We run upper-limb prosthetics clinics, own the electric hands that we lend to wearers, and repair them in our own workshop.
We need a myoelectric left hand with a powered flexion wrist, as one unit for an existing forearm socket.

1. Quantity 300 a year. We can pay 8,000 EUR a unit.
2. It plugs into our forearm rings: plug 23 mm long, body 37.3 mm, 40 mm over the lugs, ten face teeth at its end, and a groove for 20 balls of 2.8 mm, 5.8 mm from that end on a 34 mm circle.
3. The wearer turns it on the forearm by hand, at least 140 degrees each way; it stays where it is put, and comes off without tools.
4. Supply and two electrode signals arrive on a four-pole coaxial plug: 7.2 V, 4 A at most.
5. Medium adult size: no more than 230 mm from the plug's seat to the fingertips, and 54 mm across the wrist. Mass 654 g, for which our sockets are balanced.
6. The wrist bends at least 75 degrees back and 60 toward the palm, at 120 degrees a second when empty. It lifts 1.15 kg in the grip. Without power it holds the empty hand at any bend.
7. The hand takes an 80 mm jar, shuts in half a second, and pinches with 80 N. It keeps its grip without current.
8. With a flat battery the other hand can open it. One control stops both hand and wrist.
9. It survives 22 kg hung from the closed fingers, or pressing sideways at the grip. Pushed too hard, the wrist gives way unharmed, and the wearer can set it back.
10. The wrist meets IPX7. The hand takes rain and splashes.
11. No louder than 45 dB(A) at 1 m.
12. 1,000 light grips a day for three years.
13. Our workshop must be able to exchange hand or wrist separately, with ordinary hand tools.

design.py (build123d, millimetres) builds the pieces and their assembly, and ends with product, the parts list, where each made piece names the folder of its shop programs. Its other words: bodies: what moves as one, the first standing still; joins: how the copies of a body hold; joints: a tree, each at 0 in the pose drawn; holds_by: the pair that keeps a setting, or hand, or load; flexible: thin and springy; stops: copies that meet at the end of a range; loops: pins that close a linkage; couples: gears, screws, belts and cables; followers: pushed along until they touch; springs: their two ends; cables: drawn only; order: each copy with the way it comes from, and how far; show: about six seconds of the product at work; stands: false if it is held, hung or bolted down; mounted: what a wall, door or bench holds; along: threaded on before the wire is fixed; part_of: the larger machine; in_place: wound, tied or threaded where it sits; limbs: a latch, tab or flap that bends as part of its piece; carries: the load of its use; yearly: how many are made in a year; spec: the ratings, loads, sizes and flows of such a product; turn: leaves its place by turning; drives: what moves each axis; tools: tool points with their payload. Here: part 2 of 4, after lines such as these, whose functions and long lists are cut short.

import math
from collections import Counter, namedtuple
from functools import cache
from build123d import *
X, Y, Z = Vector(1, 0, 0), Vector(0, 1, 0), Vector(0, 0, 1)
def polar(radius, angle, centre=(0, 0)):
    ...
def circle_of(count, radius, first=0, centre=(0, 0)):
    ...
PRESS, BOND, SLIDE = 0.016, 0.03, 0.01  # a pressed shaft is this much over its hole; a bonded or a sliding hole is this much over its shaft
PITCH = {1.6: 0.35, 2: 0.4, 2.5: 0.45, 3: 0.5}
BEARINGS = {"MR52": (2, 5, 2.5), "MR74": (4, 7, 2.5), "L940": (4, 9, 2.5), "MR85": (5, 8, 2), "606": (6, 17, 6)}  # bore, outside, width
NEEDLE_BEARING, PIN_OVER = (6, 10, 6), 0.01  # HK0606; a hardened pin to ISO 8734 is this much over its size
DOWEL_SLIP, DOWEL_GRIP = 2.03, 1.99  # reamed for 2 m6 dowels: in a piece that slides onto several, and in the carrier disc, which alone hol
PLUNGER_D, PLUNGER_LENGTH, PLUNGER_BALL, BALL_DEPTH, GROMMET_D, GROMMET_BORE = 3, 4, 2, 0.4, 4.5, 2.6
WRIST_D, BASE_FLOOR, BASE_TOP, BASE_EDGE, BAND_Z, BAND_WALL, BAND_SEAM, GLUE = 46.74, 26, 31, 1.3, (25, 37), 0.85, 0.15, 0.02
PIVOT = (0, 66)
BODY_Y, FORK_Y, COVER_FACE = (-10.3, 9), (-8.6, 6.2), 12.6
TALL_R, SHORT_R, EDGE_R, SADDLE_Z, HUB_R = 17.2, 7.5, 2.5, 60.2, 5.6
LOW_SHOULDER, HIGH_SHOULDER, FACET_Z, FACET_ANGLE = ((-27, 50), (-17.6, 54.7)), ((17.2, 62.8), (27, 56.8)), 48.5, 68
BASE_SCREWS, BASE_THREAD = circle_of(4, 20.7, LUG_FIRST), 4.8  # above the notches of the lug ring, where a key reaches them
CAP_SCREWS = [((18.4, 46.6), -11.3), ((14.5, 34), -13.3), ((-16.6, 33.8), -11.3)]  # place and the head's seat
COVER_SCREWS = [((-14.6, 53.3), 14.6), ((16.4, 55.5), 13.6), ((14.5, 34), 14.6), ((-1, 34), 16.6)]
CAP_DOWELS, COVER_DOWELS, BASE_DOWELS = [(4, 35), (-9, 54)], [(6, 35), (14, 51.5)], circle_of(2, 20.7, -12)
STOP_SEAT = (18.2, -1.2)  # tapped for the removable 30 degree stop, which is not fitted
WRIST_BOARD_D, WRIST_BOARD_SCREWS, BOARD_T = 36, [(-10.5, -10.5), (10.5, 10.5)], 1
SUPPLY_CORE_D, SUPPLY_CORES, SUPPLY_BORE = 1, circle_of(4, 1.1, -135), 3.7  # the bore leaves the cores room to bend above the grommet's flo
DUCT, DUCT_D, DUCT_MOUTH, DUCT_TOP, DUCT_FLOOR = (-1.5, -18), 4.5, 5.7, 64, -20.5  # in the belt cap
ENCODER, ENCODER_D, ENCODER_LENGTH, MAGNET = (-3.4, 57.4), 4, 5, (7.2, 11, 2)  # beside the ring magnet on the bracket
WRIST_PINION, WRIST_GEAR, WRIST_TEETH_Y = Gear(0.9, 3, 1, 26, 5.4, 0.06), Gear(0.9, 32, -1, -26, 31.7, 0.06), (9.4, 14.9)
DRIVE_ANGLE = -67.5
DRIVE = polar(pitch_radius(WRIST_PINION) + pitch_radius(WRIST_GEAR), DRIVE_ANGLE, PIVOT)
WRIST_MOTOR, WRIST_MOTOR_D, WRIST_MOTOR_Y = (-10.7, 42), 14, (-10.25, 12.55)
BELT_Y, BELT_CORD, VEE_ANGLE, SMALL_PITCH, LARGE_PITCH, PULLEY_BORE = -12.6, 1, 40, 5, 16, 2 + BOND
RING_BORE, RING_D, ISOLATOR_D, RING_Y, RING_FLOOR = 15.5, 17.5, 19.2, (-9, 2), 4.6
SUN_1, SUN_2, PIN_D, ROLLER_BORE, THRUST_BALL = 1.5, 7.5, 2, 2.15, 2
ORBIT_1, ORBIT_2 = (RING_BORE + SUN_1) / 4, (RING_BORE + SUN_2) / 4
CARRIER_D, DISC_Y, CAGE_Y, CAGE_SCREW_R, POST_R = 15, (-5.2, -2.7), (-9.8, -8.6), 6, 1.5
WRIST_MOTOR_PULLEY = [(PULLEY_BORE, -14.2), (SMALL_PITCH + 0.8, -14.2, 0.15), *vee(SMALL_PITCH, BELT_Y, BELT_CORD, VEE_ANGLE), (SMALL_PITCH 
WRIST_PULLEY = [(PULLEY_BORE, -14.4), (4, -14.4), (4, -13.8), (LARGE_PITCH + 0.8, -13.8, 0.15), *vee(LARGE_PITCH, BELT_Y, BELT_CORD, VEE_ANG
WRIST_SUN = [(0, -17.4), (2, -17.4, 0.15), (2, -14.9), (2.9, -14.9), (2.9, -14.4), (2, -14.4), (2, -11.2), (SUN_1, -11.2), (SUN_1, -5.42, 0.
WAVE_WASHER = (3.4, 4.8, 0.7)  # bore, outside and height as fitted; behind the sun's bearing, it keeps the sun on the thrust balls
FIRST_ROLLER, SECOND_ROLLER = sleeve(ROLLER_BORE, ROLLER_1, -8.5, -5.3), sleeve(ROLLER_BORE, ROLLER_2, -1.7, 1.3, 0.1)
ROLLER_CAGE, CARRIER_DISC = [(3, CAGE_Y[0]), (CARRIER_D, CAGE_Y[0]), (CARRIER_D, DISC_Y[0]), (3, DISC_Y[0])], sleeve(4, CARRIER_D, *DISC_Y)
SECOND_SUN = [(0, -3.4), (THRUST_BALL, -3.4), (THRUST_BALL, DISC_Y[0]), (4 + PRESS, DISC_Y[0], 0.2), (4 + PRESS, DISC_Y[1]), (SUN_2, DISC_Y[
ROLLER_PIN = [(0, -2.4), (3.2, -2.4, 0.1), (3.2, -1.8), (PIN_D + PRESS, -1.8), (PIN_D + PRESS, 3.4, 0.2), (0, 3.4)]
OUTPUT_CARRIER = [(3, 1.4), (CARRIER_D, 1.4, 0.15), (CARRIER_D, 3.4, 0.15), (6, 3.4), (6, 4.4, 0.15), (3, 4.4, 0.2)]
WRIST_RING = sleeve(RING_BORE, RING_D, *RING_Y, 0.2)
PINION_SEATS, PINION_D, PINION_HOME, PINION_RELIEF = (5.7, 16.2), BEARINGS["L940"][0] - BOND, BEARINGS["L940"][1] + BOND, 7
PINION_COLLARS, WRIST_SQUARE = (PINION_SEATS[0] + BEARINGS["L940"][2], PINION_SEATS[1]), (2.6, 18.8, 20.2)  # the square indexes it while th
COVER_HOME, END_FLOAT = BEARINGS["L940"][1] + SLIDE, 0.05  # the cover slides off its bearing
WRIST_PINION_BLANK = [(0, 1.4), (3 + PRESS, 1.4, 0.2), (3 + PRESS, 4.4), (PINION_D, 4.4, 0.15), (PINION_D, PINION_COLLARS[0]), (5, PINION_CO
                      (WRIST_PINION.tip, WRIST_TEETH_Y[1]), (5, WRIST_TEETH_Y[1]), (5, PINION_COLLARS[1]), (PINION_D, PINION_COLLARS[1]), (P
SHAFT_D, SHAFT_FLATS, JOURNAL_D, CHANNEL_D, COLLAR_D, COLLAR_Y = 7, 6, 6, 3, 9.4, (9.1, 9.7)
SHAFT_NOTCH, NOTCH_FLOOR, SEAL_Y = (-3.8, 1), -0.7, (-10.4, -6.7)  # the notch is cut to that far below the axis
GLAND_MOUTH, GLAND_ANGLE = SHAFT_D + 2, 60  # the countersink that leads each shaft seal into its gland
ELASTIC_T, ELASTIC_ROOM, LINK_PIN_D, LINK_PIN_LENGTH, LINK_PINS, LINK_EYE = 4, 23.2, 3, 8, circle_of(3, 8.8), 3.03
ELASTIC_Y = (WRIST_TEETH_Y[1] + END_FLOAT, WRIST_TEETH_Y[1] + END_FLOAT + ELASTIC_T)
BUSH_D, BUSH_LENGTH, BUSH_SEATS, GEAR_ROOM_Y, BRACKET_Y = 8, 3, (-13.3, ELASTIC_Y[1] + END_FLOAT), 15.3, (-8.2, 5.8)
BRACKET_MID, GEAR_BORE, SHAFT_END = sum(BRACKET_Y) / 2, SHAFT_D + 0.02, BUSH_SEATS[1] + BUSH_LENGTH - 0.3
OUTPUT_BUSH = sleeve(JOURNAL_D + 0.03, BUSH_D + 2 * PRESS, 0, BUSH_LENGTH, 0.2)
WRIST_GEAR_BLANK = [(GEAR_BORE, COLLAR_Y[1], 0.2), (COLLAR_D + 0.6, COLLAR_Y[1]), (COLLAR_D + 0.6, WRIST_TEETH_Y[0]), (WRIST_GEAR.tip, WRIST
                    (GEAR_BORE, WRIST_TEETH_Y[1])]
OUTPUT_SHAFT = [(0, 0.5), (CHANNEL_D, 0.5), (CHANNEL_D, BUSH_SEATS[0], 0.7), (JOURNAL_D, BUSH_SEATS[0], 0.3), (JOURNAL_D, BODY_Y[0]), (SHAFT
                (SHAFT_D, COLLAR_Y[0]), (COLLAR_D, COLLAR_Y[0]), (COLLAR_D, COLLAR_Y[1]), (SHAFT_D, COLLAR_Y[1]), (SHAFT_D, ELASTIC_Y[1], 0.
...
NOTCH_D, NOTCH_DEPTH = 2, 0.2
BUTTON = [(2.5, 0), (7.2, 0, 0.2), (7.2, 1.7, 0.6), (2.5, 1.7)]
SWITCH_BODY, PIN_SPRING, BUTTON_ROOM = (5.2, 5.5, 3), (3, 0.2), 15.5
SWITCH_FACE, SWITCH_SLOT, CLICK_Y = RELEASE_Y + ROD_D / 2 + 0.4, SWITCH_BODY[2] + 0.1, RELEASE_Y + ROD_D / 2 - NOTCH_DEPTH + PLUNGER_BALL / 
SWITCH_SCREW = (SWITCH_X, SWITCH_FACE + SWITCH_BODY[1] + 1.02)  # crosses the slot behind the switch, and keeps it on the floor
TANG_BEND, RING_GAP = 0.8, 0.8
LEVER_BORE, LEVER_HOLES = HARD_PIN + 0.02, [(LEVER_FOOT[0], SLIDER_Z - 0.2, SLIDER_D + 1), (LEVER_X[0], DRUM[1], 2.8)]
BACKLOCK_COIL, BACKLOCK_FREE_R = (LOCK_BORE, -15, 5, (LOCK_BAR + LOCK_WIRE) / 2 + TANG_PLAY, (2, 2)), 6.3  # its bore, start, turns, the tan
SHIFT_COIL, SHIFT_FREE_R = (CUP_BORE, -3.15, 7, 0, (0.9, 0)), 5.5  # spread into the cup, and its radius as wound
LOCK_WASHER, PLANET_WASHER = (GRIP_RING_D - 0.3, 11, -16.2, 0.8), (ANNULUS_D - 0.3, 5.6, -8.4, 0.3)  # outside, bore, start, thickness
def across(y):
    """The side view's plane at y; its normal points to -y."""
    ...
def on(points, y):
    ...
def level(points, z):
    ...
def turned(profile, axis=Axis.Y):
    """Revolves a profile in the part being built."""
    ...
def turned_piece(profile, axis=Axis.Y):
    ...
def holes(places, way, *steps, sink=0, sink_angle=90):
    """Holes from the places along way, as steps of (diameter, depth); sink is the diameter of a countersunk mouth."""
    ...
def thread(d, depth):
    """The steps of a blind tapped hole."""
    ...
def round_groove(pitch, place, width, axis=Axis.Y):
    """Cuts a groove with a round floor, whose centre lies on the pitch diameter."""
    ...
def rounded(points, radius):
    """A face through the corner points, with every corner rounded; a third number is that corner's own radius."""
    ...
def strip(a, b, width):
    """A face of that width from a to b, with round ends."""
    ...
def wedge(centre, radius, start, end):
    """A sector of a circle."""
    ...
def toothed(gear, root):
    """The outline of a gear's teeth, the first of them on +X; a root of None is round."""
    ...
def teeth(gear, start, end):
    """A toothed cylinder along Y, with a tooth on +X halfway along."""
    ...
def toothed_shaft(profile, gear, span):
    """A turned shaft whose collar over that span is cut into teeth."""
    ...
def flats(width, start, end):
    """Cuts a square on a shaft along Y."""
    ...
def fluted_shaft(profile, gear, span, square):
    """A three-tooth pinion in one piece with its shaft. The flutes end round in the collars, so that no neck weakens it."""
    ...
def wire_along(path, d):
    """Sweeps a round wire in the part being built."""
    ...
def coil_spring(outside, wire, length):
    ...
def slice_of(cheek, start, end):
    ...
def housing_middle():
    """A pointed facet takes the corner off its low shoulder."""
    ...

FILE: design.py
def make_centre_body():
    """Holds the motor, the friction drive and the encoder; its two thin cheeks carry the shaft seals."""
    front, rear = BODY_Y
    with BuildPart() as body:
        add(housing_middle())
        with BuildSketch(across(FORK_Y[0])):
            add(rounded([(-30, LOW_SHOULDER[1][1]), (-14.4, LOW_SHOULDER[1][1], 20.5), (-4.2, SADDLE_Z), (30, SADDLE_Z), (30, 90), (-30, 90)], 0))
        extrude(amount=FORK_Y[0] - FORK_Y[1], mode=Mode.SUBTRACT)
        holes(on([DRIVE], front), Y, (ISOLATOR_D, RING_FLOOR - front), (PINION_RELIEF, rear - front), sink=ISOLATOR_D + 0.6)
        holes(on([DRIVE], rear), -Y, (PINION_HOME, rear - PINION_SEATS[0]), sink=PINION_HOME + 0.6)
        holes(on([ENCODER], front), Y, (ENCODER_D, ENCODER_LENGTH))
        holes(on([WRIST_MOTOR], front), Y, (WRIST_MOTOR_D + 0.4, rear - front))
        holes(on([PIVOT], front), Y, (SHAFT_D + 0.2, rear - front))
        for face, way in ((front, Y), (rear, -Y)):
            holes(on([WRIST_MOTOR], face), way, (WRIST_MOTOR_D + 1.6, 1.3))
            holes(on([PIVOT], face), way, (SHAFT_D + 1.6, 1.2), sink=GLAND_MOUTH, sink_angle=GLAND_ANGLE)
        holes(on(CAP_DOWELS, front), Y, (2, 4.2))
        holes(on(COVER_DOWELS, rear), -Y, (2, 3.7))
        holes(on([p for p, _ in CAP_SCREWS], front), Y, *thread(1.6, 5.6))
        holes(on([p for p, _ in COVER_SCREWS], rear), -Y, *thread(1.6, 5))
        holes(level(BASE_SCREWS[1::2], BASE_TOP), Z, *thread(2, BASE_THREAD))
        holes(level(BASE_DOWELS, BASE_TOP), Z, (2.05, 3.5))
        holes([(*STOP_SEAT, SADDLE_Z)], -Z, *thread(3, 4))
    return body.part


def make_belt_cap():
    """The short cheek: it covers the belt. A drilled duct, walled off from the belt, leads the cables up to the encoder and into the output shaft."""
    face = BODY_Y[0]
    with BuildPart() as cap:
        add(slice_of("short", -30, face))
        with BuildSketch(across(face)):
            add(strip(WRIST_MOTOR, DRIVE, 9))
            with Locations(DRIVE):
                Circle(LARGE_PITCH / 2 + 1)
            add(rounded([polar(r, a, c) for r, a, c in ((4, 130, WRIST_MOTOR), (4, 280, WRIST_MOTOR), (9, 280, DRIVE), (9, 130, DRIVE))], 0))
        extrude(amount=4.5, mode=Mode.SUBTRACT)
        holes([(*DUCT, BASE_TOP)], Z, (DUCT_D, DUCT_TOP - BASE_TOP), sink=DUCT_MOUTH)
        with Locations((*DUCT, DUCT_TOP)):
            Cone(DUCT_D / 2, 0, 0.3 * DUCT_D, align=(Align.CENTER, Align.CENTER, Align.MIN), mode=Mode.SUBTRACT)
        holes(on([ENCODER], face), -Y, (ENCODER_D - 0.5, face - DUCT_FLOOR))
        holes(on([PIVOT], face), -Y, (BUSH_D, BUSH_LENGTH), (BUSH_D - 1, face - DUCT_FLOOR), sink=BUSH_D + 0.6)
        holes(on([DRIVE], face), -Y, (BEARINGS["MR52"][1] + SLIDE, face - WRIST_SUN[0][1] + WAVE_WASHER[2]))
        holes(on(CAP_DOWELS, face), -Y, (DOWEL_SLIP, 3.2))
        holes(level(BASE_SCREWS[:1], BASE_TOP), Z, *thread(2, BASE_THREAD))
        for place, seat in CAP_SCREWS:
            holes(on([place], face), -Y, (1.8, 15))
            holes(on([place], seat), -Y, (3.4, 15))
    return cap.part


def gear_room():
    with BuildSketch(mode=Mode.PRIVATE) as room:
        with Locations(PIVOT):
            Circle(WRIST_GEAR.tip / 2 + 0.25)
        with Locations(DRIVE):
            Circle(PINION_HOME / 2 + 0.5)
        for side in (-1, 1):
            fillet(room.vertices().sort_by_distance(polar(PINION_HOME / 2, DRIVE_ANGLE + side * 115, DRIVE))[0], 2)
    return room.face()


def make_gear_plate():
    with BuildPart() as plate:
        add(slice_of("tall", BODY_Y[1], COVER_FACE))
        with BuildSketch(across(COVER_FACE)):
            add(gear_room())
            with Locations(WRIST_MOTOR):
                Circle(WRIST_MOTOR_D / 2 + 0.2)
        extrude(amount=COVER_FACE - BODY_Y[1], mode=Mode.SUBTRACT)
        holes(on([p for p, _ in COVER_SCREWS], COVER_FACE), -Y, (1.8, 4))
        holes(on(COVER_DOWELS, COVER_FACE), -Y, (DOWEL_SLIP, 4))
    return plate.part


def make_gear_cover():
    """The tall cheek: room for the elastic element, bearings of pinion and output shaft, and a way for the motor's leads."""
    face = COVER_FACE
    with BuildPart() as cover:
        add(slice_of("tall", face, 30))
        with BuildSketch(across(face)):
            add(gear_room())
        extrude(amount=face - GEAR_ROOM_Y, mode=Mode.SUBTRACT)
        with BuildSketch(across(face)):
            add(strip((-8, BASE_TOP - 2), (-8, WRIST_MOTOR[1] + 1), 8))
        extrude(amount=-4, mode=Mode.SUBTRACT)
        room = ELASTIC_Y[1] + 0.25
        holes(on([PIVOT], GEAR_ROOM_Y), Y, (ELASTIC_ROOM, room - GEAR_ROOM_Y))
        holes(on([PIVOT], room), Y, (BUSH_D, BUSH_SEATS[1] + BUSH_LENGTH - room), sink=BUSH_D + 0.6)
        floor = PINION_SEATS[1] + BEARINGS["L940"][2] + END_FLOAT - GEAR_ROOM_Y
        holes(on([DRIVE], GEAR_ROOM_Y), Y, (COVER_HOME, floor), (PINION_RELIEF, floor + 0.4), (4.6, WRIST_SQUARE[2] + 0.3 - GEAR_ROOM_Y), sink=COVER_HOME + 0.6)
        holes(on(COVER_DOWELS, face), Y, (DOWEL_SLIP, 4))
        holes(level(BASE_SCREWS[2:3], BASE_TOP), Z, *thread(2, BASE_THREAD))
        for place, seat in COVER_SCREWS:
            holes(on([place], face), Y, (1.8, 15))
            holes(on([place], seat), Y, (3.4, 15))
    return cover.part


def make_wrist_board():
    with BuildPart() as board:
        with BuildSketch():
            Circle(WRIST_BOARD_D / 2)
            Circle(SUPPLY_BORE / 2, mode=Mode.SUBTRACT)
            with Locations(*WRIST_BOARD_SCREWS):
                Circle(1.1, mode=Mode.SUBTRACT)
        extrude(amount=BOARD_T)
    return board.part


# ---------------------------------------------------------------- wrist drive
def make_roller_cage():
    with BuildPart() as cage:
        turned(ROLLER_CAGE)
        with BuildSketch(across(DISC_Y[0])):
            Circle(CARRIER_D)
            with PolarLocations(CAGE_SCREW_R + 1, 3, 60):
                SlotCenterToCenter(2, 2 * POST_R, mode=Mode.SUBTRACT)
        extrude(amount=DISC_Y[0] - CAGE_Y[1], mode=Mode.SUBTRACT)
        holes(on(circle_of(3, ORBIT_1), CAGE_Y[0]), Y, (DOWEL_SLIP, 2))
        holes(on(circle_of(3, CAGE_SCREW_R, 60), CAGE_Y[0]), Y, (1.7, 5), (3.2, 0.6))
    return cage.part


def make_carrier_disc():
    with BuildPart() as disc:
        turned(CARRIER_DISC)
        holes(on(circle_of(3, ORBIT_1), DISC_Y[0]), Y, (DOWEL_GRIP, 3))
        holes(on(circle_of(3, CAGE_SCREW_R, 60), DISC_Y[0]), Y, (1.6, 3))
    return disc.part


def make_output_carrier():
    with BuildPart() as carrier:
        turned(OUTPUT_CARRIER)
        holes(on(circle_of(6, ORBIT_2), OUTPUT_CARRIER[0][1]), Y, (PIN_D, 3))
    return carrier.part


def make_isolator():
    with BuildPart() as isolator:
        with BuildSketch(across(RING_Y[1])):
            Circle(ISOLATOR_D / 2)
            Circle(RING_D / 2, mode=Mode.SUBTRACT)
        extrude(amount=RING_Y[1] - RING_Y[0])
    return isolator.part


def make_wrist_pinion():
    return fluted_shaft(WRIST_PINION_BLANK, WRIST_PINION, WRIST_TEETH_Y, WRIST_SQUARE)


def lighten_wrist_gear():
    """Cuts a window between each two link pins."""
    with BuildSketch(mode=Mode.PRIVATE) as windows:
        add([strip(polar(9, middle - 12), polar(9, middle + 12), 7) for middle in (60, 180, 300)])
    extrude(across(WRIST_TEETH_Y[1]) * windows.sketch, WRIST_TEETH_Y[1] - WRIST_TEETH_Y[0], -Y, mode=Mode.SUBTRACT)


def make_wrist_gear():
    """Rocks on the output shaft, whose collar takes its thrust one way and the elastic element's hub the other. Three pins, pressed into it, drive that element."""
    (start, end), recess = WRIST_TEETH_Y, WRIST_GEAR_BLANK[1][0]
    with BuildPart() as gear:
        add(teeth(WRIST_GEAR, start, end))
        holes([(0, start, 0)], Y, (recess, COLLAR_Y[1] - start))
        holes([(0, COLLAR_Y[1], 0)], Y, (GEAR_BORE, end - COLLAR_Y[1]), sink=GEAR_BORE + 0.4)
        holes(on(LINK_PINS, start), Y, (LINK_PIN_D, end - start))
        lighten_wrist_gear()
    return gear.part


def make_elastic_element():
    """The series spring: three folded arms from the hub to the link pins, at 360 MPa under the motor's peak torque. They give 0.6 degrees, at 490 MPa, before the clamp slips.
    Each eye lies between two folds, which would still take it along if an arm broke."""
    hub, inner, outer, width, root, fold, corner = 4.6, 7, 10.5, 1.5, 35, 75, 0.8
    with BuildSketch(mode=Mode.PRIVATE) as arm:
        with BuildLine():
            Line(polar(hub - 1, root), polar(inner, root))
            CenterArc((0, 0), inner, root, fold - root)
            CenterArc(polar((inner + outer) / 2, fold), (outer - inner) / 2, fold, 180)
            CenterArc((0, 0), outer, 0, fold)
            offset(amount=width / 2)
        make_face()
        with Locations(LINK_PINS[0]):
            Circle(LINK_PIN_D / 2 + 1)
        for place in (polar(inner - width / 2, root + 5), polar(outer - width / 2, 15)):
            fillet(arm.vertices().sort_by_distance(place)[0], corner)
    with BuildPart() as spring:
        with BuildSketch(across(ELASTIC_Y[1])) as arms:
            Circle(hub)
            with PolarLocations(0, len(LINK_PINS)):
                add(arm.sketch)
            fillet([v for v in arms.vertices() if abs(math.hypot(v.X, v.Y) - hub) < 0.01 and abs(v.Y) > 0.01], corner)
        extrude(amount=ELASTIC_T)
        with BuildSketch(across(ELASTIC_Y[1])):
            Circle(SHAFT_D / 2 + 0.05)
            Rectangle(SHAFT_FLATS + BOND, SHAFT_FLATS + BOND, mode=Mode.INTERSECT)
        extrude(amount=ELASTIC_T, mode=Mode.SUBTRACT)
        holes(on(LINK_PINS, ELASTIC_Y[0]), Y, (LINK_EYE, ELASTIC_T))
    return spring.part


def cut_notch(span, floor):
    """Cuts away what lies above the floor, over that span of a piece along Y."""
    with Locations((0, sum(span) / 2, floor)):
        Box(20, span[1] - span[0], 10, align=(Align.CENTER, Align.CENTER, Align.MIN), mode=Mode.SUBTRACT)


def make_output_shaft():
    """Hollow from the short cheek to its notch, where the hand's cable leaves it. The notch's floor meets the bracket's stop pins after 39 degrees of slip either way, before its edges reach the cable."""
    with BuildPart() as shaft:
        turned(OUTPUT_SHAFT)
        flats(SHAFT_FLATS, *ELASTIC_Y)
        cut_notch(SHAFT_NOTCH, NOTCH_FLOOR)
    return shaft.part


def make_clamp_bush():
    """The slip clamp's bronze lining, slit like the bracket. The stop pins stand in its notch and take it along, so that it slips on the hardened shaft."""
    with BuildPart() as bush:
        turned(CLAMP_BUSH)
        cut_notch(LINING_NOTCH, LINING_FLOOR)
        Box(LINING_SLIT, 20, LINING_D, align=(Align.CENTER, Align.CENTER, Align.MIN), mode=Mode.SUBTRACT)
    return bush.part


def bracket_side():
    with BuildSketch(mode=Mode.PRIVATE) as side:
        add(rounded([*BACK_FLANK, PIVOT, *PALM_FLANK[::-1]], 0))
        with Locations(PIVOT):
            Circle(HUB_R)
        for flank in (BACK_FLANK, PALM_FLANK):
            fillet(side.vertices().sort_by_distance(flank[-1])[0], 3.2)
    return side.face()

def bracket_blank(edge=0, bore=LINING_D):
    with BuildPart() as bracket:
        extrude(across(BRACKET_Y[1]) * bracket_side(), BRACKET_Y[1] - BRACKET_Y[0], -Y)
        if edge:
            chamfer([e for f in bracket.faces().filter_by(Plane.XZ) for e in f.edges() if e.center().Z < PLATE_FOOT - edge], edge)
        holes(on([PIVOT], BRACKET_Y[0]), Y, (bore, BRACKET_Y[1] - BRACKET_Y[0]), (MAGNET[1] + 0.2, MAGNET_Y + MAGNET[2] - BRACKET_Y[0]))
        with Locations((-SLIT / 2, BRACKET_MID, PLATE_FOOT - JAW_GAP)):
            Box(20, 20, 1, align=(Align.MIN, Align.CENTER, Align.MIN), mode=Mode.SUBTRACT)
        holes(level([CABLE_EXIT], PLATE_FOOT), -Z, (EXIT_D, PLATE_FOOT - PIVOT[1]))
        holes(level(SLIP_STOPS, PLATE_FOOT), -Z, (BRACKET_PIN_HOLE, PLATE_FOOT - PIVOT[1]))
        holes(level(PLATE_SCREWS, PLATE_FOOT), -Z, (3, 5.5), (3 - PITCH[3], PLATE_FOOT - CLAMP_Z))  # the core holes open into the springs' pockets
        holes(level(PLATE_DOWELS, PLATE_FOOT), -Z, (BRACKET_PIN_HOLE, 3.7))
        holes([(0, y, CLAMP_Z) for y in CLAMP_SCREWS], X, (2, 15))
        holes([(0, y, CLAMP_Z) for y in CLAMP_SCREWS], -X, (2.2, 15))
        holes([(CLAMP_SEAT, y, CLAMP_Z) for y in CLAMP_SCREWS], -X, (DISC_STACK[1] + 0.1, 10))
    return bracket.part


def make_bracket():
    """The slip clamp: two screws on disc springs close its slit round the lined output shaft, set to slip at 3.4 N m. The springs give 0.4 mm, so that a micron of wear, or 25 K, costs under 3 %.
    The hand stands on the back jaw alone, so that the other is free to close; one wall of the ring thus carries a side load on the hand, and the bracket is hardened to 50 HRC.
    The encoder's magnet lies in its side, and slips with the hand."""
    with BuildPart() as bracket:
        add(bracket_blank(FLANK_CHAMFER))
        with Locations((0, BRACKET_MID, PIVOT[1])):
            Box(SLIT, 20, 30, align=(Align.CENTER, Align.CENTER, Align.MIN), mode=Mode.SUBTRACT)
    return bracket.part


def make_hand_plate():
    """Its waist passes the housing's shoulders; the shell's cuff is stretched over its rim. Four screws from below hold the hand, which lifts off in one piece."""
    rim = Face(Wire([Edge.make_spline(PLATE_RIM, periodic=True)]))
    back, palm = PLATE_ENDS
    with BuildPart() as plate:
        with BuildSketch(Plane.XY.offset(PLATE_FLANGE)):
            add(rim if rim.normal_at().Z > 0 else -rim)
        extrude(amount=PLATE_TOP - PLATE_FLANGE)
        with BuildSketch(Plane.XY.offset(PLATE_FOOT)):
            half = [(-PLATE_WAIST, WAIST_HALF - 1.5, 2.1), (back, WAIST_HALF + 0.5, 0.5), (-9, 26, 3), (5, 26, 3), (palm - 1, WAIST_HALF + 0.5, 0.5), (PLATE_WAIST, WAIST_HALF - 1.5, 2.1)]
            add(rounded([*half, *((x, -y, r) for x, y, r in half[::-1])], 0))
        extrude(amount=PLATE_FLANGE - PLATE_FOOT)
        with BuildSketch(Plane.XY.offset(PLATE_TOP)):
            with Locations((-1, 15.5)):
                RectangleRounded(17, 14, 3.2)
            with Locations((-1, -16.5)):
                RectangleRounded(12, 13, 3.2)
            add(strip(CABLE_EXIT, (0, 12), GROMMET_D + 1))
        extrude(amount=-PLATE_POCKET, mode=Mode.SUBTRACT)
        holes(level([CABLE_EXIT], PLATE_TOP), -Z, (GROMMET_D, 9))
        holes(level(PLATE_SCREWS, PLATE_TOP), -Z, (3.2, 9), (5.8, PLATE_TOP - PLATE_SCREW_Z))
        holes(level(PLATE_DOWELS, PLATE_TOP), -Z, (2.05, 9))
        holes(level(MAIN_FOOT_SCREWS, PLATE_FLANGE), Z, (3.2, 3), sink=6.8)
        holes(level(SIDE_FOOT_SCREWS, PLATE_FOOT), Z, (2.7, 9), (4.8, SIDE_FOOT_SEAT - PLATE_FOOT))
    return plate.part


# ---------------------------------------------------------------- hand frame
def frame_face(outline):
    with BuildSketch(mode=Mode.PRIVATE) as face:
        add(rounded(outline, 0))
        with Locations(KNUCKLE):
            Circle(KNUCKLE_LOBE)
        with Locations(THUMB_PIVOT):
            Circle(THUMB_LOBE)
    return face.face()


def root_room():
    """Where the fingers' roots swing."""
    return rounded([(-26, 142.6), (-11.1, 142.6, 5.5), (5.1, 165), (-26, 165)], 0)


def thumb_step():
    """The thumb's lugs are thinner than the frame."""
    return rounded([(23.5, 155), (23.5, 138.5, 4), (31, 135), (45, 135), (45, 155)], 0)


def make_main_frame():
    """Holds motor, drum, shift cup, slider and release pin, and stands on the hand plate. Switch and plunger sit on floors, which set them to the slider."""
    rear = FRAME_Y[1]
    with BuildPart() as frame:
        with BuildSketch(across(rear)):
            add(frame_face(MAIN_OUTLINE))
        extrude(amount=rear - SPLIT)
        with BuildSketch(across(PAD_Y[1])), Locations(KNUCKLE):
            Circle(KNUCKLE_LOBE)
        extrude(amount=PAD_Y[1] - rear)
        with BuildSketch(across(SPLIT)):
            add(rounded([*SECTOR_ROOM, (-2, 141, 2), (15, 137.5, 4), (21, 132.5, 4), (40, 129), (40, 165), (-26, 165)], 0))
            with Locations(KNUCKLE):
                Circle(SECTOR.tip / 2 + 0.7)
            with Locations(SHAFT):
                Circle(FINGER_PINION.tip / 2 + 0.8)
        extrude(amount=SPLIT - SLOT_Y[1], mode=Mode.SUBTRACT)
        with BuildSketch(across(SPLIT)):
            add(root_room())
        extrude(amount=SPLIT - ROOT_Y[1], mode=Mode.SUBTRACT)
        with BuildSketch(across(rear)):
            add(thumb_step())
        extrude(amount=rear - LOBE_Y[1], mode=Mode.SUBTRACT)
        with BuildSketch(across(SPLIT)):
            add(rounded([(-26, 88), (LEVER_ROOM, 88), (LEVER_ROOM, 100.3, 3), (-16.2, 110, 3), (-16.2, 118.5, 3), (LEVER_X[1], 121, 3), (LEVER_X[1], 129.5, 2.1), (-26, 129.5)], 0))
            add(rounded([(BUTTON_ROOM, 88), (26, 88), (26, 104), (BUTTON_ROOM, 104, 4.2)], 0))
        extrude(amount=SPLIT - RELEASE_Y - BUTTON[1][0] / 2 - 0.2, mode=Mode.SUBTRACT)
        with BuildSketch(across(SPLIT)), Locations((sum(SPRING_ROOM) / 2, DRUM[1])):
            RectangleRounded(SPRING_ROOM[1] - SPRING_ROOM[0], 4.8, 1.6)
        extrude(amount=SPLIT - RELEASE_Y - 2.3, mode=Mode.SUBTRACT)
        holes(on([DRUM], SPLIT), Y, (DRUM_D, ANNULUS_Y[1] + 0.05 - SPLIT), (CUP_ROOM, rear - SPLIT), sink=DRUM_D + 0.6)
        holes(on([DRUM], rear), -Y, (FLANGE_SPIGOT[0], rear - FLANGE_SPIGOT[1] + 0.1))
        holes(on([MOTOR], SPLIT), Y, (MOTOR_D + 0.1, rear - SPLIT))
        holes(on([SHAFT], rear), -Y, (BEARINGS["606"][1], rear - SHAFT_SEATS[1]), (13, rear - SLOT_Y[1]), sink=BEARINGS["606"][1] + 0.6)
        holes(on([OPEN_STOP], rear), -Y, (STOP_D, 8))
        holes(on([KNUCKLE], PAD_Y[1]), -Y, (KNUCKLE_SEAT, 8), sink=KNUCKLE_SEAT + 0.6)
        holes(on([THUMB_PIVOT], rear), -Y, (4, 8))
        holes(on(FRAME_SCREWS, SPLIT), Y, *thread(2.5, 6.5))
        holes(on([FRAME_DOWEL], SPLIT), Y, (2, 4.5))
        holes(on([FULCRUM], SPLIT), Y, (2, rear - SPLIT))
        holes(on([(STOP_PIN, SLIDER_Z - 2.4)], SPLIT), Y, (2, 8.7))
        holes(on([(x + DRUM[0], z + DRUM[1]) for x, z in FLANGE_SCREWS], rear), -Y, *thread(2, 5.2))
        holes(on(BOARD_POSTS, rear), -Y, *thread(2, 4.5))
        holes([(DETENT_X, rear, SLIDER_Z)], -Y, (PLUNGER_D, rear - CLICK_Y + BALL_DEPTH), (PLUNGER_BALL + 0.2, rear - RELEASE_Y))
        holes([(-22, RELEASE_Y, SLIDER_Z)], X, (SLIDER_D, 45))
        holes([(-22, RELEASE_Y, DRUM[1])], X, (2, 22 + DRUM[0]))
        with BuildSketch(across(rear)), Locations((SWITCH_X, SLIDER_Z)):
            SlotCenterToCenter(SWITCH_BODY[0] - 0.6, SWITCH_SLOT)
        extrude(amount=rear - SWITCH_FACE, mode=Mode.SUBTRACT)
        holes([(SWITCH_X, SWITCH_FACE, SLIDER_Z)], -Y, (PLUNGER_BALL + 0.2, SWITCH_FACE - RELEASE_Y))
        holes(level([SWITCH_SCREW], PLATE_TOP), Z, (2, SLIDER_Z - PLATE_TOP))
        holes(level(MAIN_FOOT_SCREWS, PLATE_TOP), Z, *thread(3, FOOT_THREAD))
    return frame.part


def make_side_frame():
    """Closes the frame on the belt side; a pad holds the knuckle's bush and the pinion's needles."""
    front = FRAME_Y[0]
    with BuildPart() as frame:
        with BuildSketch(across(SPLIT)):
            add(frame_face(SIDE_OUTLINE))
        extrude(amount=SPLIT - front)
        with BuildSketch(across(front)):
            add(strip(SHAFT, KNUCKLE, 2 * KNUCKLE_LOBE))
        extrude(amount=front - PAD_Y[0])
        with BuildSketch(across(SPLIT)):
            add([root_room(), rounded([*SECTOR_ROOM, KNUCKLE, (-26, KNUCKLE[1])], 0)])
            with Locations(KNUCKLE):
                Circle(SECTOR.tip / 2 + 0.7)
            with Locations(SHAFT):
                Circle(NEEDLE_BEARING[1] / 2 + 0.6)
        extrude(amount=SPLIT - ROOT_Y[0], mode=Mode.SUBTRACT)
        with BuildSketch(across(front)):
            add(thumb_step())
        extrude(amount=front - LOBE_Y[0], mode=Mode.SUBTRACT)
        holes(on([DRUM], SPLIT), -Y, (DRUM_NECK, SPLIT - front), sink=DRUM_NECK + 0.6)
        holes(on([SHAFT], ROOT_Y[0]), -Y, (NEEDLE_BEARING[1], ROOT_Y[0] - SHAFT_SEATS[0]), (7.5, 8), sink=NEEDLE_BEARING[1] + 0.6)
        holes(on([MOTOR], SPLIT), -Y, (6, 8))
        holes(on([KNUCKLE], PAD_Y[0]), Y, (KNUCKLE_SEAT, 8), sink=KNUCKLE_SEAT + 0.6)
        holes(on([THUMB_PIVOT], front), Y, (4, 8))
        holes(on([FRAME_DOWEL], front), Y, (2, 8))
        holes(on(FRAME_SCREWS, front), Y, (2.7, 8), (4.8, 2.8))
        holes(on(MOTOR_SCREWS, front), Y, (1.8, 8), (3.2, 3))
        holes(on(BRIDGE_LEGS, front), Y, *thread(2, 5.6), (LEG_SPIGOT[0], LEG_SPIGOT[1] + 0.2))
        holes(level(SIDE_FOOT_SCREWS, PLATE_TOP), Z, *thread(2.5, FOOT_THREAD))
    return frame.part


def make_bridge():
    """Carries the bearing of the friction stage's sun; its legs are spigoted into the side frame, one between the belt's runs."""
    outer, inner = BRIDGE_Y
    with BuildPart() as bridge:
        with BuildSketch(across(inner)):
            add(strip(*BRIDGE_LEGS, 5))
            with Locations(DRUM):
                Circle(6)
        extrude(amount=inner - outer)
        with BuildSketch(across(FRAME_Y[0])), Locations(*BRIDGE_LEGS):
            Circle(2.1)
        extrude(amount=FRAME_Y[0] - inner)
        with BuildSketch(across(FRAME_Y[0])), Locations(*BRIDGE_LEGS):
            Circle(LEG_SPIGOT[0] / 2 - 0.02)
        extrude(amount=-LEG_SPIGOT[1])
        holes(on([DRUM], outer), Y, (5 + BOND, 3))
        holes(on(BRIDGE_LEGS, outer), Y, (2.2, 9), sink=4.5)
    return bridge.part


def make_bearing_flange():
    """Its rim also keeps the finger pinion's bearing in its seat."""
    with BuildPart() as flange:
        turned(FLANGE)
        holes(on(FLANGE_SCREWS, FLANGE_FACE), -Y, (2.2, FLANGE_FACE - FRAME_Y[1]))
    return flange.part


def make_bearing_cap():
    """Carries the bearing beyond the drive pinion; its legs stand round the flange's boss."""
    inner, outer = CAP_Y
    with BuildPart() as cap:
        with BuildSketch(across(outer)):
            add([strip((0, 0), leg, CAP_LEG + 0.8) for leg in FLANGE_SCREWS])
            Circle(6)
        extrude(amount=outer - inner)
        with BuildSketch(across(inner)), Locations(*FLANGE_SCREWS):
            Circle(CAP_LEG / 2)
        extrude(amount=inner - FLANGE_FACE)
        holes([(0, inner, 0)], Y, (7 + BOND, outer - inner))
        holes(on(FLANGE_SCREWS, outer), -Y, (2.2, outer - FLANGE_FACE), sink=4.5)
    return cap.part


def make_hand_board():
    with BuildPart() as board:
        with BuildSketch():
            add(rounded([(x, -z) for x, z in HAND_BOARD], 1.5))
            with Locations(*((x, -z) for x, z in BOARD_POSTS)):
                Circle(1.1, mode=Mode.SUBTRACT)
        extrude(amount=BOARD_T)
    return board.part


# ---------------------------------------------------------------- digits
def digit_tip(place, angle):
    """The straight end that a pad fits."""
    return Pos(place) * Rot(0, 0, angle) * rounded([(-8, -TIP_H / 2), (TIP_REACH, -TIP_H / 2, 1.5), (TIP_REACH, TIP_H / 2, 1.5), (-8, TIP_H / 2)], 0)


def finger(side):
    """A root plate beside the sector, and the drilled finger stepped outward from it; side is -1 for the index."""
    def y(index_y):
        return MID + side * (MID - index_y)

    with BuildSketch(mode=Mode.PRIVATE) as shape:
        add([rounded([(*p, 10 if 160 < p[1] < 202 else 3 if 150 < p[1] < 160 else 0) for p in FINGER], 0), digit_tip(FINGER_TIP, FINGER_TIP_ANGLE)])
        with Locations(KNUCKLE):
            Circle(5.5)
    with BuildPart() as bone:
        for (near, far), cut, keep in (((HUB_Y[0], ROOT_Y[0] + 0.1), FINGER_STEP[1], Keep.BOTTOM), (FINGER_Y[::-1], FINGER_STEP[0], Keep.TOP)):
            with BuildSketch(across(y(near))):
                add(shape.sketch)
                split(bisect_by=Plane((0, cut, 0), z_dir=Y), keep=keep)
            extrude(amount=y(near) - y(far))
        for place, d in (*FINGER_HOLES, (KNUCKLE, KNUCKLE_D + PIN_OVER), (LINK_PIN, 4), (FINGER_TIP, PIN_D)):
            holes(on([place], -25), Y, (d, 32))
    return bone.part


def make_index_finger():
    return finger(-1)


def make_middle_finger():
    """The wire's end lies in a hole across it, and its first bend in a groove: it can't turn about any axis."""
    bend = WIRE_ROOT[1] - WIRE_BEND
    with BuildPart() as bone:
        add(finger(1))
        with BuildSketch(across(WIRE_Y - WIRE_D / 2 - 0.1)):
            add(strip((bend, WIRE_Z), (0, WIRE_Z), WIRE_D + 0.1))
        extrude(amount=-5, mode=Mode.SUBTRACT)
        holes([(bend, WIRE_Y, WIRE_Z)], -X, (WIRE_D + 0.05, 10))
    return bone.part


def make_sector():
    """Built with the pinion's side on +X; the fork takes the thumb's link. The toothed rim is wider than the hub, and passes under the index finger's root."""
    start, end = SECTOR_Y
    with BuildPart() as sector:
        add(sector_blank())
        holes([(0, start, 0)], Y, (KNUCKLE_D, end - start))
        add(Solid.make_cylinder(SECTOR.tip, end - start, Plane((0, start, 0), z_dir=Y)) - teeth(SECTOR, start, end), mode=Mode.SUBTRACT)
    return sector.part


def sector_blank():
    start, end = SECTOR_Y
    angle, rim = LINK_ANGLE - SHAFT_ANGLE, wedge((0, 0), SECTOR.tip / 2 + 0.02, *SECTOR_SPAN)
    with BuildPart() as blank:
        with BuildSketch(across(end)):
            add([rim, strip((0, 0), polar(LINK_ARM, angle), 6), strip((0, 0), polar(5, sum(SECTOR_SPAN) / 2), KNUCKLE_D + 4)])
        extrude(amount=end - HUB_Y[0])
        with BuildSketch(across(HUB_Y[0])):
            add([rim, strip((0, 0), polar(5, sum(SECTOR_SPAN) / 2), KNUCKLE_D + 4)])
            Circle(KNUCKLE_LOBE, mode=Mode.SUBTRACT)
        extrude(amount=HUB_Y[0] - start)
        with Locations(Location((0, MID, 0), (0, -angle, 0)) * Pos(KNUCKLE_D / 2 + 1.2, 0, 0)):
            Box(12, LINK_SLOT, 14, align=(Align.MIN, Align.CENTER, Align.CENTER), mode=Mode.SUBTRACT)
        for place, d in (((0, 0), KNUCKLE_D - 0.2), (polar(LINK_ARM, angle), 4), *((polar(9, sum(SECTOR_SPAN) / 2 + turn), 3) for turn in (-15, 15))):
            holes(on([place], start), Y, (d, end - start))
    return blank.part


def make_thumb():
    start, end = HUB_Y
    with BuildPart() as thumb:
        with BuildSketch(across(end)):
            add([rounded([(*p, 10 if 150 < p[1] < 170 else 0) for p in THUMB_BONE], 0), digit_tip(THUMB_TIP, THUMB_TIP_ANGLE), strip(THUMB_PIVOT, TAIL_PIN, 6)])
            with Locations(THUMB_PIVOT):
                Circle(4.7)
        extrude(amount=end - start)
        for side in (-1, 1):
            with Locations((50, MID + side * (TIP_W / 2 + 2), THUMB_STEP + 15)):
                Box(30, 4, 30, mode=Mode.SUBTRACT)
        with Locations(Location((THUMB_PIVOT[0], MID, THUMB_PIVOT[1]), (0, -TAIL_ANGLE, 0)) * Pos(3.6, 0, 0)):
            Box(12, LINK_SLOT, 14, align=(Align.MIN, Align.CENTER, Align.CENTER), mode=Mode.SUBTRACT)
        for place, d in (*THUMB_HOLES, (THUMB_PIVOT, THUMB_BORE), (TAIL_PIN, TAIL_PIN_D), (THUMB_TIP, PIN_D)):
            holes(on([place], start), Y, (d, end - start))
    return thumb.part


def link_blank():
    """Cranked, to pass under the shell's web. It is hardened and tempered, as the thumb's load bends its knee."""
    with BuildPart() as link:
        with BuildSketch(across(MID + LINK_T / 2)) as side:
            with BuildLine():
                FilletPolyline(LINK_PIN, LINK_KNEE, TAIL_PIN, radius=15)
                offset(amount=LINK_W / 2)
            make_face()
            for place, outside, _ in LINK_EYES:
                with Locations(place):
                    Circle(outside / 2)
            for place, outside, _ in LINK_EYES:
                fillet([v for v in side.vertices() if abs(math.dist((v.X, v.Y), place) - outside / 2) < 0.01 and v in side.edges().filter_by(GeomType.LINE).vertices()], LINK_BLEND)
        extrude(amount=LINK_T)
    return link.part


def make_link():
    with BuildPart() as link:
        add(link_blank())
        for place, _, bore in LINK_EYES:
            holes(on([place], MID - LINK_T / 2), Y, (bore, LINK_T))
    return link.part


def make_tip_pad():
    """X runs along the digit."""
    back, tip = PAD_SPAN
    with BuildPart() as pad:
        with BuildSketch():
            add(rounded([(back, 0), (tip, 0), (tip, PAD_D / 2 - 0.6, 4), (0, PAD_D / 2, 12), (back, PAD_D / 2 - 0.3, 0.5)], 0))
        revolve(axis=Axis.X)
        with BuildSketch(across(TIP_W / 2)):
            add(digit_tip((0, 0), 0))
        extrude(amount=TIP_W, mode=Mode.SUBTRACT)
        holes([(0, -PAD_D, 0)], Y, (PIN_D, 2 * PAD_D))
    return pad.part


def make_finger_wire():
    """Carries the shell's ring and little fingers along with the middle finger."""
    with BuildPart() as wire:
        with BuildLine(mode=Mode.PRIVATE) as path:
            FilletPolyline(*WIRE_PATH, radius=WIRE_BEND)
        wire_along(path.wire(), WIRE_D)
    return wire.part


# ---------------------------------------------------------------- grip drive
def belt_grooves(start, end):
    """Cuts the grooves for an HTD 3M belt."""
    with BuildSketch(mode=Mode.PRIVATE) as grooves, PolarLocations(PULLEY_D / 2 + 0.2, PULLEY_TEETH):
        SlotCenterToCenter(1, 1.8)
    extrude(across(end) * grooves.sketch, end - start, -Y, mode=Mode.SUBTRACT)


def make_pulley():
    """Its flange guides the belt's inner edge."""
    with BuildPart() as pulley:
        turned(PULLEY)
        belt_grooves(PULLEY[0][1], PULLEY[2][1])
    return pulley.part


def make_motor_pulley():
    """Its flange guides the belt's outer edge; its hub ends level with the bridge, which keeps the shell off it. With the set screw eased it draws out of the belt, and uncovers the motor's screws."""
    with BuildPart() as pulley:
        turned(MOTOR_PULLEY)
        belt_grooves(PULLEY[0][1], MOTOR_PULLEY[-1][1])
        holes([(0, SET_SCREW_Y, 0)], X, (SET_SCREW[0], PULLEY_D))
    return pulley.part


def make_drum():
    """Friction ring, backlock and toothed ring sit in it; it turns only while the release pin is out of its holes."""
    with BuildPart() as drum:
        turned(DRUM_PROFILE)
        for x, z in circle_of(DRUM_HOLES, 1):
            holes([(x * DRUM_D / 2, RELEASE_Y, z * DRUM_D / 2)], (-x, 0, -z), DRUM_HOLE)
    return drum.part


def make_grip_carrier():
    """Carries the three rollers on headed pins, and rests against the sun's end. Its two dogs wind the backlock spring in, and then push the hub."""
    with BuildPart() as carrier:
        turned(GRIP_CARRIER)
        with BuildSketch(across(DOG_Y[1])):
            Rectangle(20, LOCK_BAR + 2 * (TANG_PLAY + LOCK_WIRE) + 0.1)
        extrude(amount=DOG_Y[1] - DOG_Y[0], mode=Mode.SUBTRACT)
        holes(on(circle_of(3, GRIP_ORBIT), GRIP_CARRIER[0][1]), Y, (PIN_D, DOG_Y[0] - GRIP_CARRIER[0][1] + 0.6))
    return carrier.part


def make_lock_hub():
    """Driven from the fingers, its bar pushes a tang and spreads the spring against the drum."""
    with BuildPart() as hub:
        turned(LOCK_HUB)
        with BuildSketch(across(LOCK_HUB[4][1])), Locations(*((0, side * (LOCK_BAR / 2 + 3)) for side in (-1, 1))):
            Rectangle(12, 6)
        extrude(amount=LOCK_HUB[4][1] - LOCK_HUB[3][1], mode=Mode.SUBTRACT)
    return hub.part


def coil_sizes(bore, offset):
    """The radius of a coil in that bore, and the angle at which its tangs leave it."""
    radius = bore / 2 - LOCK_WIRE / 2 - 0.01
    return radius, math.degrees(math.asin((offset + TANG_BEND) / (radius - TANG_BEND)))


def coil_with_tangs(bore, start, turns, offset, tangs):
    """A close coil along +Y inside that bore, whose ends turn inward along -X, offset to either side of the axis."""
    (radius, lead), bend = coil_sizes(bore, offset), TANG_BEND
    sweep_angle = 360 * turns - lead * sum(map(bool, tangs))
    rise = COIL_PITCH * sweep_angle / 360
    edges = [Edge.make_helix(COIL_PITCH, rise, radius).rotate(Axis.Z, lead)]
    for side, height, length in zip((1, -1), (0, rise), tangs):
        centre = Vector(*polar(radius - bend, side * lead), height)
        if length:
            arc = [centre + Vector(*polar(bend, side * a)) for a in (lead, (lead - 90) / 2, -90)]
            edges += [Edge.make_three_point_arc(*arc), Edge.make_line(arc[2], arc[2] - X * length)]
    with BuildPart() as coil:
        wire_along(Plane((0, start, 0), X, Y) * Wire(edges), LOCK_WIRE)
    return coil.part


def make_backlock_spring():
    """Wound larger than the drum's bore, on which it presses with 10 N mm. Its tangs close up as it goes in, and then stand clear of the hub's bar."""
    return coil_with_tangs(*BACKLOCK_COIL)


def make_shift_spring():
    """The slip ring pushes its tang, and its far end pushes the output's lug: the fast gear. Above 33 N mm it spreads into the slow cup, as drawn, and the ring slips.
    Turned back, it wraps down on ring, hub and output and opens the hand; its four turns on the output hold twice what the stalled motor gives."""
    return coil_with_tangs(*SHIFT_COIL)


def shim(outside, bore, start, thickness):
    with BuildPart() as washer:
        with BuildSketch(across(start + thickness)):
            Circle(outside / 2)
            Circle(bore / 2, mode=Mode.SUBTRACT)
        extrude(amount=thickness)
    return washer.part


def make_lock_washer():
    return shim(*LOCK_WASHER)


def make_planet_washer():
    return shim(*PLANET_WASHER)


def make_sun_gear():
    return toothed_shaft(SUN_BLANK, SUN, SUN_Y)


def plain_gear(gear, blank):
    (bore, start, *mouth), end = blank[0], blank[-1][1]
    with BuildPart() as wheel:
        add(teeth(gear, start, end))
        holes([(0, start, 0)], Y, (bore, end - start), sink=bore + 2 * mouth[0] if mouth else 0)
    return wheel.part


def make_planet():
    return plain_gear(PLANET, PLANET_BLANK)


def make_toothed_ring():
    with BuildPart() as ring:
        turned(ANNULUS_BLANK)
        extrude(across(ANNULUS_Y[1]) * toothed(ANNULUS, ANNULUS_BORE / 2 - 0.01), ANNULUS_Y[1] - ANNULUS_Y[0], -Y, mode=Mode.SUBTRACT)
    return ring.part


def make_shift_cup():
    with BuildPart() as cup:
        turned(CUP)
        holes(on(circle_of(3, PLANET_ORBIT), CUP[0][1]), Y, (PIN_D, 3))
    return cup.part


def make_slip_ring():
    with BuildPart() as ring:
        turned(SLIP_RING)
        Box(SLIP_D, 2 * SLIP_D, RING_GAP, align=(Align.MIN, Align.CENTER, Align.CENTER), mode=Mode.SUBTRACT)
    return ring.part

def make_grip_output():
    """Its collar runs in the cup's mouth. Before the collar stands the lug for the shift spring's end, squared by a rebate."""
    with BuildPart() as shaft:
        turned(GRIP_OUTPUT)
        with BuildSketch(across(LUG_Y[1])):
            Circle(CUP_BORE / 2)
            Circle(WRAP_D / 2, mode=Mode.SUBTRACT)
            Rectangle(CUP_BORE, LUG_WIDTH, align=(Align.MIN, Align.MAX), mode=Mode.SUBTRACT)
        extrude(amount=LUG_Y[1] - LUG_Y[0], mode=Mode.SUBTRACT)
        with Locations((LUG_ROOT, 0, 0)):
            Box(CUP_BORE, CUP_BORE, CUP_BORE, align=(Align.MIN, Align.CENTER, Align.MIN), mode=Mode.SUBTRACT)
    return shaft.part


def make_drive_pinion():
    return plain_gear(DRIVE_PINION, DRIVE_PINION_BLANK)


def make_drive_gear():
    (bore, start, mouth), (hub, _) = DRIVE_GEAR_BLANK[:2]
    with BuildPart() as gear:
        add(teeth(DRIVE_GEAR, *GEAR_Y))
        turned([(0, start), (hub, start), (hub, GEAR_Y[0]), (0, GEAR_Y[0])])
        holes([(0, start, 0)], Y, (bore, GEAR_Y[1] - start), sink=bore + 2 * mouth)
        holes(on(circle_of(6, 7.4), GEAR_Y[0]), Y, (5.8, GEAR_Y[1] - GEAR_Y[0]))
    return gear.part


def make_finger_pinion():
    return fluted_shaft(FINGER_PINION_BLANK, FINGER_PINION, SECTOR_Y, FINGER_SQUARE)


# ---------------------------------------------------------------- release
def make_release_lever():
    """The slider's button pushes its cranked foot in, level with the rod; its top lifts the release pin by the head, with 1.4 times the force."""
    (back, front), (heel, toe), knee = LEVER_X, LEVER_FOOT, FULCRUM[1] - 3.5
    with BuildPart() as lever:
        with BuildSketch(across(RELEASE_Y + LEVER_W / 2)):
            add(rounded([(heel, SLIDER_Z - 3.6), (toe, SLIDER_Z - 3.6), (toe, SLIDER_Z + 4.2, 3), (front, knee, 4), (front, DRUM[1] + 2.6), (back, DRUM[1] + 2.6), (back, knee, 3),
                         (heel + 0.6, SLIDER_Z + 4.2, 4), (heel, SLIDER_Z, 3)], 0.5))
            with Locations(FULCRUM):
                Circle(2)
                Circle(LEVER_BORE / 2, mode=Mode.SUBTRACT)
        extrude(amount=LEVER_W)
        for x, z, d in LEVER_HOLES:
            holes([(x, RELEASE_Y, z)], X, (d, front - back))
    return lever.part


def make_slider_rod():
    """Three notches for the plunger, a waist for the stop pin, and a land that closes the switch in the middle position."""
    with BuildPart() as rod:
        turned(SLIDER_ROD, Axis.X)
        for step in (-1, 0, 1):
            round_groove(ROD_D + NOTCH_D - 2 * NOTCH_DEPTH, DETENT_X + step * SLIDER_TRAVEL, NOTCH_D, Axis.X)
    return rod.part


def make_pin_spring():
    return coil_spring(*PIN_SPRING, PIN_CLIP - SPRING_ROOM[0])


# ---------------------------------------------------------------- plain turned pieces
def make_wrist_motor_pulley():
    return turned_piece(WRIST_MOTOR_PULLEY)


def make_wrist_pulley():
    return turned_piece(WRIST_PULLEY)


def make_wrist_sun():
    return turned_piece(WRIST_SUN)


def make_first_roller():
    return turned_piece(FIRST_ROLLER)


def make_second_roller():
    return turned_piece(SECOND_ROLLER)


def make_second_sun():
    return turned_piece(SECOND_SUN)


def make_roller_pin():
    return turned_piece(ROLLER_PIN)


def make_wrist_ring():
    return turned_piece(WRIST_RING)


def make_grip_ring():
    return turned_piece(GRIP_RING)


def make_grip_roller():
    return turned_piece(GRIP_ROLLER_PROFILE)


def make_grip_roller_pin():
    return turned_piece(GRIP_ROLLER_PIN)


def make_grip_sun():
    return turned_piece(GRIP_SUN_PROFILE)


def make_fast_hub():
    return turned_piece(FAST_HUB)


def make_output_bush():
    return turned_piece(OUTPUT_BUSH)


def make_knuckle_bush():
    return turned_piece(KNUCKLE_BUSH)


def make_link_sleeve():
    return turned_piece(LINK_SLEEVE)


def make_thumb_axle():
    return turned_piece(THUMB_AXLE)


def make_release_pin():
    return turned_piece(RELEASE_PIN, Axis.X)


def make_button():
    return turned_piece(BUTTON, Axis.X)


# ---------------------------------------------------------------- the shell's sections
SHELL_WALL, CUFF_WALL = 2.2, 3.4
# Level sections of the palm: z, then (x, y) round the back, the little finger's side, the palm, the ball of the thumb and the index side. Widths in y
PALM_MARKS = (0, 5, 11, 13, 17, 20, 24, 26, 28, 32)
PALM = [
    (84.5, (-15, -26), (-25, -2), (-14, 26), (-2, 30), (15.5, 22), (21.5, 9), (22, -8), (19, -17), (13, -25), (-4, -30)),
    (92, (-15.5, -26.5), (-25.3, -2), (-14, 26.5), (-2, 30.5), (16, 22.5), (23, 9), (24, -8), (21, -17), (14, -25.5), (-4, -30.5)),
    (102, (-17.5, -27), (-25.3, -2), (-15, 28), (-2, 32), (16, 24), (24, 10), (27, -6), (25, -16), (18, -25.5), (-4, -32)),
    (112, (-19, -27), (-25.3, -1), (-16, 31), (-2, 35.5), (15, 26), (24, 11), (32, -3), (31.5, -14), (25, -25), (-3, -33.5)),
    (123, (-20.4, -26), (-26, 0), (-16.5, 34), (-2, 39), (14, 27.5), (22, 13), (35.5, 1.5), (38.3, -11), (32, -24), (-3, -34)),
    (135, (-22, -26), (-27.8, 0), (-16.5, 37), (-1, 41), (12.8, 27), (18.8, 13.8), (38, 4.5), (44, -9), (38, -23), (0, -33)),
]
CUFF_RISE = ((-25.5, 4.4), (-22, 1.8), (-16, 0), (15, 0), (23, 1))  # the rim's rise along x; it clears the wrist at the back
# Sections of a digit: (x, z) of its back, (x, z) of its gripping side, y of its middle, half its width; then its tip
INDEX = ([(-27.2, 147, 6, 151.8, -19, 12.3), (-26.8, 159, 0, 160, -19.3, 11), (-24, 169, -3, 167.5, -19.5, 9.5), (-20, 177.5, 0, 175, -19.5, 9.3), (-17, 185.5, 0.8, 181.5, -19.5, 9.2),
          (-14, 193, 1.8, 185, -19.5, 9.4), (-8.5, 198.5, 6.2, 189, -19.3, 8.9), (-2.5, 204.5, 9.8, 194.5, -19, 8.6), (4, 210, 12, 198.3, -19, 8.4), (11, 213.5, 18.5, 201.3, -19, 8.2),
          (17.5, 217, 24, 206, -19, 7.8), (22.5, 220, 27.8, 212.5, -19, 6.2)], (27.8, 219))
MIDDLE = ([(-29.4, 147, 8.3, 151.8, 1, 10), (-28, 159.5, 2.5, 160.5, 1, 10), (-24, 170, -2.5, 168, 1, 9), (-20, 178.5, 0, 175.5, 1, 9.2), (-17, 186, 1.2, 182, 1, 9.2),
           (-13.5, 193.5, 2.5, 185, 1, 9.4), (-8, 199, 7.3, 189, 1, 8.9), (-2, 205, 10.8, 193.7, 1, 8.6), (4.5, 210, 13.3, 196.3, 1, 8.5), (11.3, 214, 20, 199, 1, 8.4),
           (17.8, 217.1, 25.7, 203.5, 1, 8), (23, 218, 29.3, 210, 1, 6.3)], (28.8, 216))
RING = ([(-26.5, 146, 8.2, 148.5, 20, 9), (-24.5, 157.5, 3, 158, 20, 9), (-20.5, 168, 0.7, 165, 20, 8.2), (-15.5, 177.5, 3.5, 172.5, 20.3, 8.4), (-10.5, 187, 6.5, 178, 20.5, 8.6),
         (-3.5, 193.5, 10.5, 184, 20.5, 8.2), (3.5, 199, 15, 188.5, 20.5, 7.9), (9.5, 203.5, 19.8, 195, 20.5, 7.6), (15, 207, 22.6, 201.5, 20.5, 6)], (21.5, 207.5))
LITTLE = ([(-21, 145, 4.5, 146, 35, 7.5), (-17.5, 154.5, 4.8, 153, 35.5, 7.3), (-12, 163, 6.3, 158.5, 36, 6.5), (-5.5, 171, 10.5, 165, 36.7, 7), (0, 177.5, 13.5, 171.5, 37.3, 7),
           (6.5, 183.8, 17.9, 177.5, 37.5, 6.7), (12.2, 189.8, 21.2, 184, 37.5, 5.7)], (19.4, 192.4))
THUMB = ([(46.5, 141.5, 26.6, 153.8, -9, 16.5), (50.2, 152, 34.3, 160.9, -9, 13), (53.7, 161, 38.3, 168.5, -9, 11.2), (57.5, 167.5, 40.5, 175, -9, 11), (60, 175, 43.4, 181.8, -9, 10.5),
          (62.7, 181.5, 47.2, 188.2, -9, 9.8), (65.3, 187, 53.5, 193, -9, 7.5)], (64, 193.3))
WEB = [(16, -28.5, 144), (15, -21, 149.2), (15, -12, 150.8), (15, -2, 150), (17, 9, 145.5)]  # the saddle between index finger and thumb


def digit_point(row, u, v):
    """A point of a digit's section: u from its back (-1) to its gripping side (1), v across."""
    x0, z0, x1, z1, y, half = row
    return Vector((x0 + x1 + u * (x1 - x0)) / 2, y + v * half, (z0 + z1 + u * (z1 - z0)) / 2)


def palm_ring(row, count=34):
    """Points round a level section, evenly spaced between its marks."""
    z, *marks = row
    curve = Edge.make_spline([(x, y, z) for x, y in marks], periodic=True)
    at = [0, *(curve.param_at_point((x, y, z)) for x, y in marks[1:]), 1]
    spans = zip(PALM_MARKS, (*PALM_MARKS[1:], count), at, at[1:])
    return [curve @ (a + (b - a) * k / (j - i)) for i, j, a, b in spans for k in range(j - i)]


def between(table, x):
    """A table of (x, value) read at x."""
    for (x0, a), (x1, b) in zip(table, table[1:]):
        if x <= x1:
            return a + (b - a) * max(x - x0, 0) / (x1 - x0)
    return table[-1][1]


def shell_net():
    """The net of quadrilaterals that the shell's surface passes through: points by name, and meshes of four names."""
    points, quads = {}, []

    def tube(lower, upper):
        quads.extend((lower[k - 1], upper[k - 1], upper[k], lower[k]) for k in range(len(lower)))

    def patch(grid):
        quads.extend((a[j], b[j], b[j + 1], a[j + 1]) for a, b in zip(grid, grid[1:]) for j in range(len(a) - 1))

    def named(name, point):
        points[name] = point
        return name

    def rim(grid):
        return [*grid[0], grid[1][-1], *grid[2][::-1], grid[1][0]]

    def digit(name, rows, tip, cells, fused=0, ends=(True, True)):
        """A digit as grids of 3 x (cells + 1) names, one a section; its first sections are fused with its neighbours'."""
        grids = []
        for k, row in enumerate(rows):
            grid = [[(name, k, i, j) for j in range(cells + 1)] for i in range(3)]
            for step, key in enumerate(rim(grid)):
                turn = 2 * math.pi * (step - cells / 2) / (2 * cells + 4)
                u, v = -math.cos(turn), math.sin(turn)
                if k <= fused and fused and abs(u) > 0.1 and abs(v) > 0.1:
                    u *= 1 if ends[v > 0] else 1.38 if k < fused else 1.15
                points[key] = digit_point(row, u, v)
            grids.append(grid)
        for a, b in zip(grids[fused:], grids[fused + 1:]):
            tube(rim(a), rim(b))
        middle = digit_point(rows[-1], 0, 0)
        for j in range(1, cells):
            v = 2 * j / cells - 1
            points[grids[-1][1][j]] = digit_point(rows[-1], 0, 1.1 * v) + (Vector(tip[0], middle.Y, tip[1]) - middle) * (1 - 0.8 * v * v)
        patch(grids[-1])
        return grids

    fingers = [digit(n, *d, 2, 2, (n == "index", n == "little")) for n, d in (("index", INDEX), ("middle", MIDDLE), ("ring", RING), ("little", LITTLE))]
    knuckles = [[[key for f in fingers for key in f[k][i]] for i in range(3)] for k in range(3)]
    tube(rim(knuckles[0]), rim(knuckles[1]))
    tube(rim(knuckles[1]), rim(knuckles[2]))
    for a, b in zip(fingers, fingers[1:]):
        patch([[a[2][i][2], b[2][i][0]] for i in range(3)])
        for key in (a[2][1][2], b[2][1][0]):
            points[key] += Vector(0, 0, 2.5)
    rows, tip = THUMB
    thumb = digit("thumb", [(*r[2:4], *r[:2], *r[4:]) for r in rows], tip, 4)[0]
    web = [named(("web", j), Vector(p)) for j, p in enumerate(WEB)]
    back, side, palm = knuckles[0]
    patch([palm[:5], web, thumb[0]])
    top = [*back, side[-1], *palm[:3:-1], web[4], thumb[0][4], thumb[1][4], *thumb[2][::-1], thumb[1][0], thumb[0][0], web[0], palm[0], side[0]]
    rings = [[named(("palm", k, j), p + Vector(0, 0, between(CUFF_RISE, p.X) * (1, 0.4, 0)[min(k, 2)])) for j, p in enumerate(palm_ring(row))] for k, row in enumerate(PALM)]
    for a, b in zip(rings, [*rings[1:], top]):
        tube(a, b)
    return {key: points[key] for q in quads for key in q}, quads, rings[0]


def patch_nets(points, quads, cuff):
    """The 4 x 4 poles of each quadrilateral's patch (a subdivision surface), and the surface's point at each net point."""
    corners = [q[k:] + q[:k] for q in quads for k in range(4)]
    count = Counter(c[0] for c in corners)
    inner, edge, knot = {}, {}, {}
    for v, a, d, b in corners:
        n = 4 if v in cuff else count[v]
        inner[v, a] = pole = (points[v] * n + (points[a] + points[b]) * 2 + points[d]) / (n + 5)
        knot[v] = knot.get(v, Vector()) + pole / n
        for w in (a, b):
            edge[v, w] = edge.get((v, w), Vector()) + pole / 2
    for k, v in enumerate(cuff):
        for w in (cuff[k - 1], cuff[(k + 1) % len(cuff)]):
            edge[v, w] = (points[v] * 2 + points[w]) / 3
        knot[v] = (edge[v, cuff[k - 1]] + edge[v, w]) / 2
    nets = [[[knot[a], edge[a, d], edge[d, a], knot[d]], [edge[a, b], inner[a, b], inner[d, a], edge[d, c]],
             [edge[b, a], inner[b, c], inner[c, d], edge[c, d]], [knot[b], edge[b, c], edge[c, b], knot[c]]] for a, b, c, d in quads]
    return nets, knot, edge
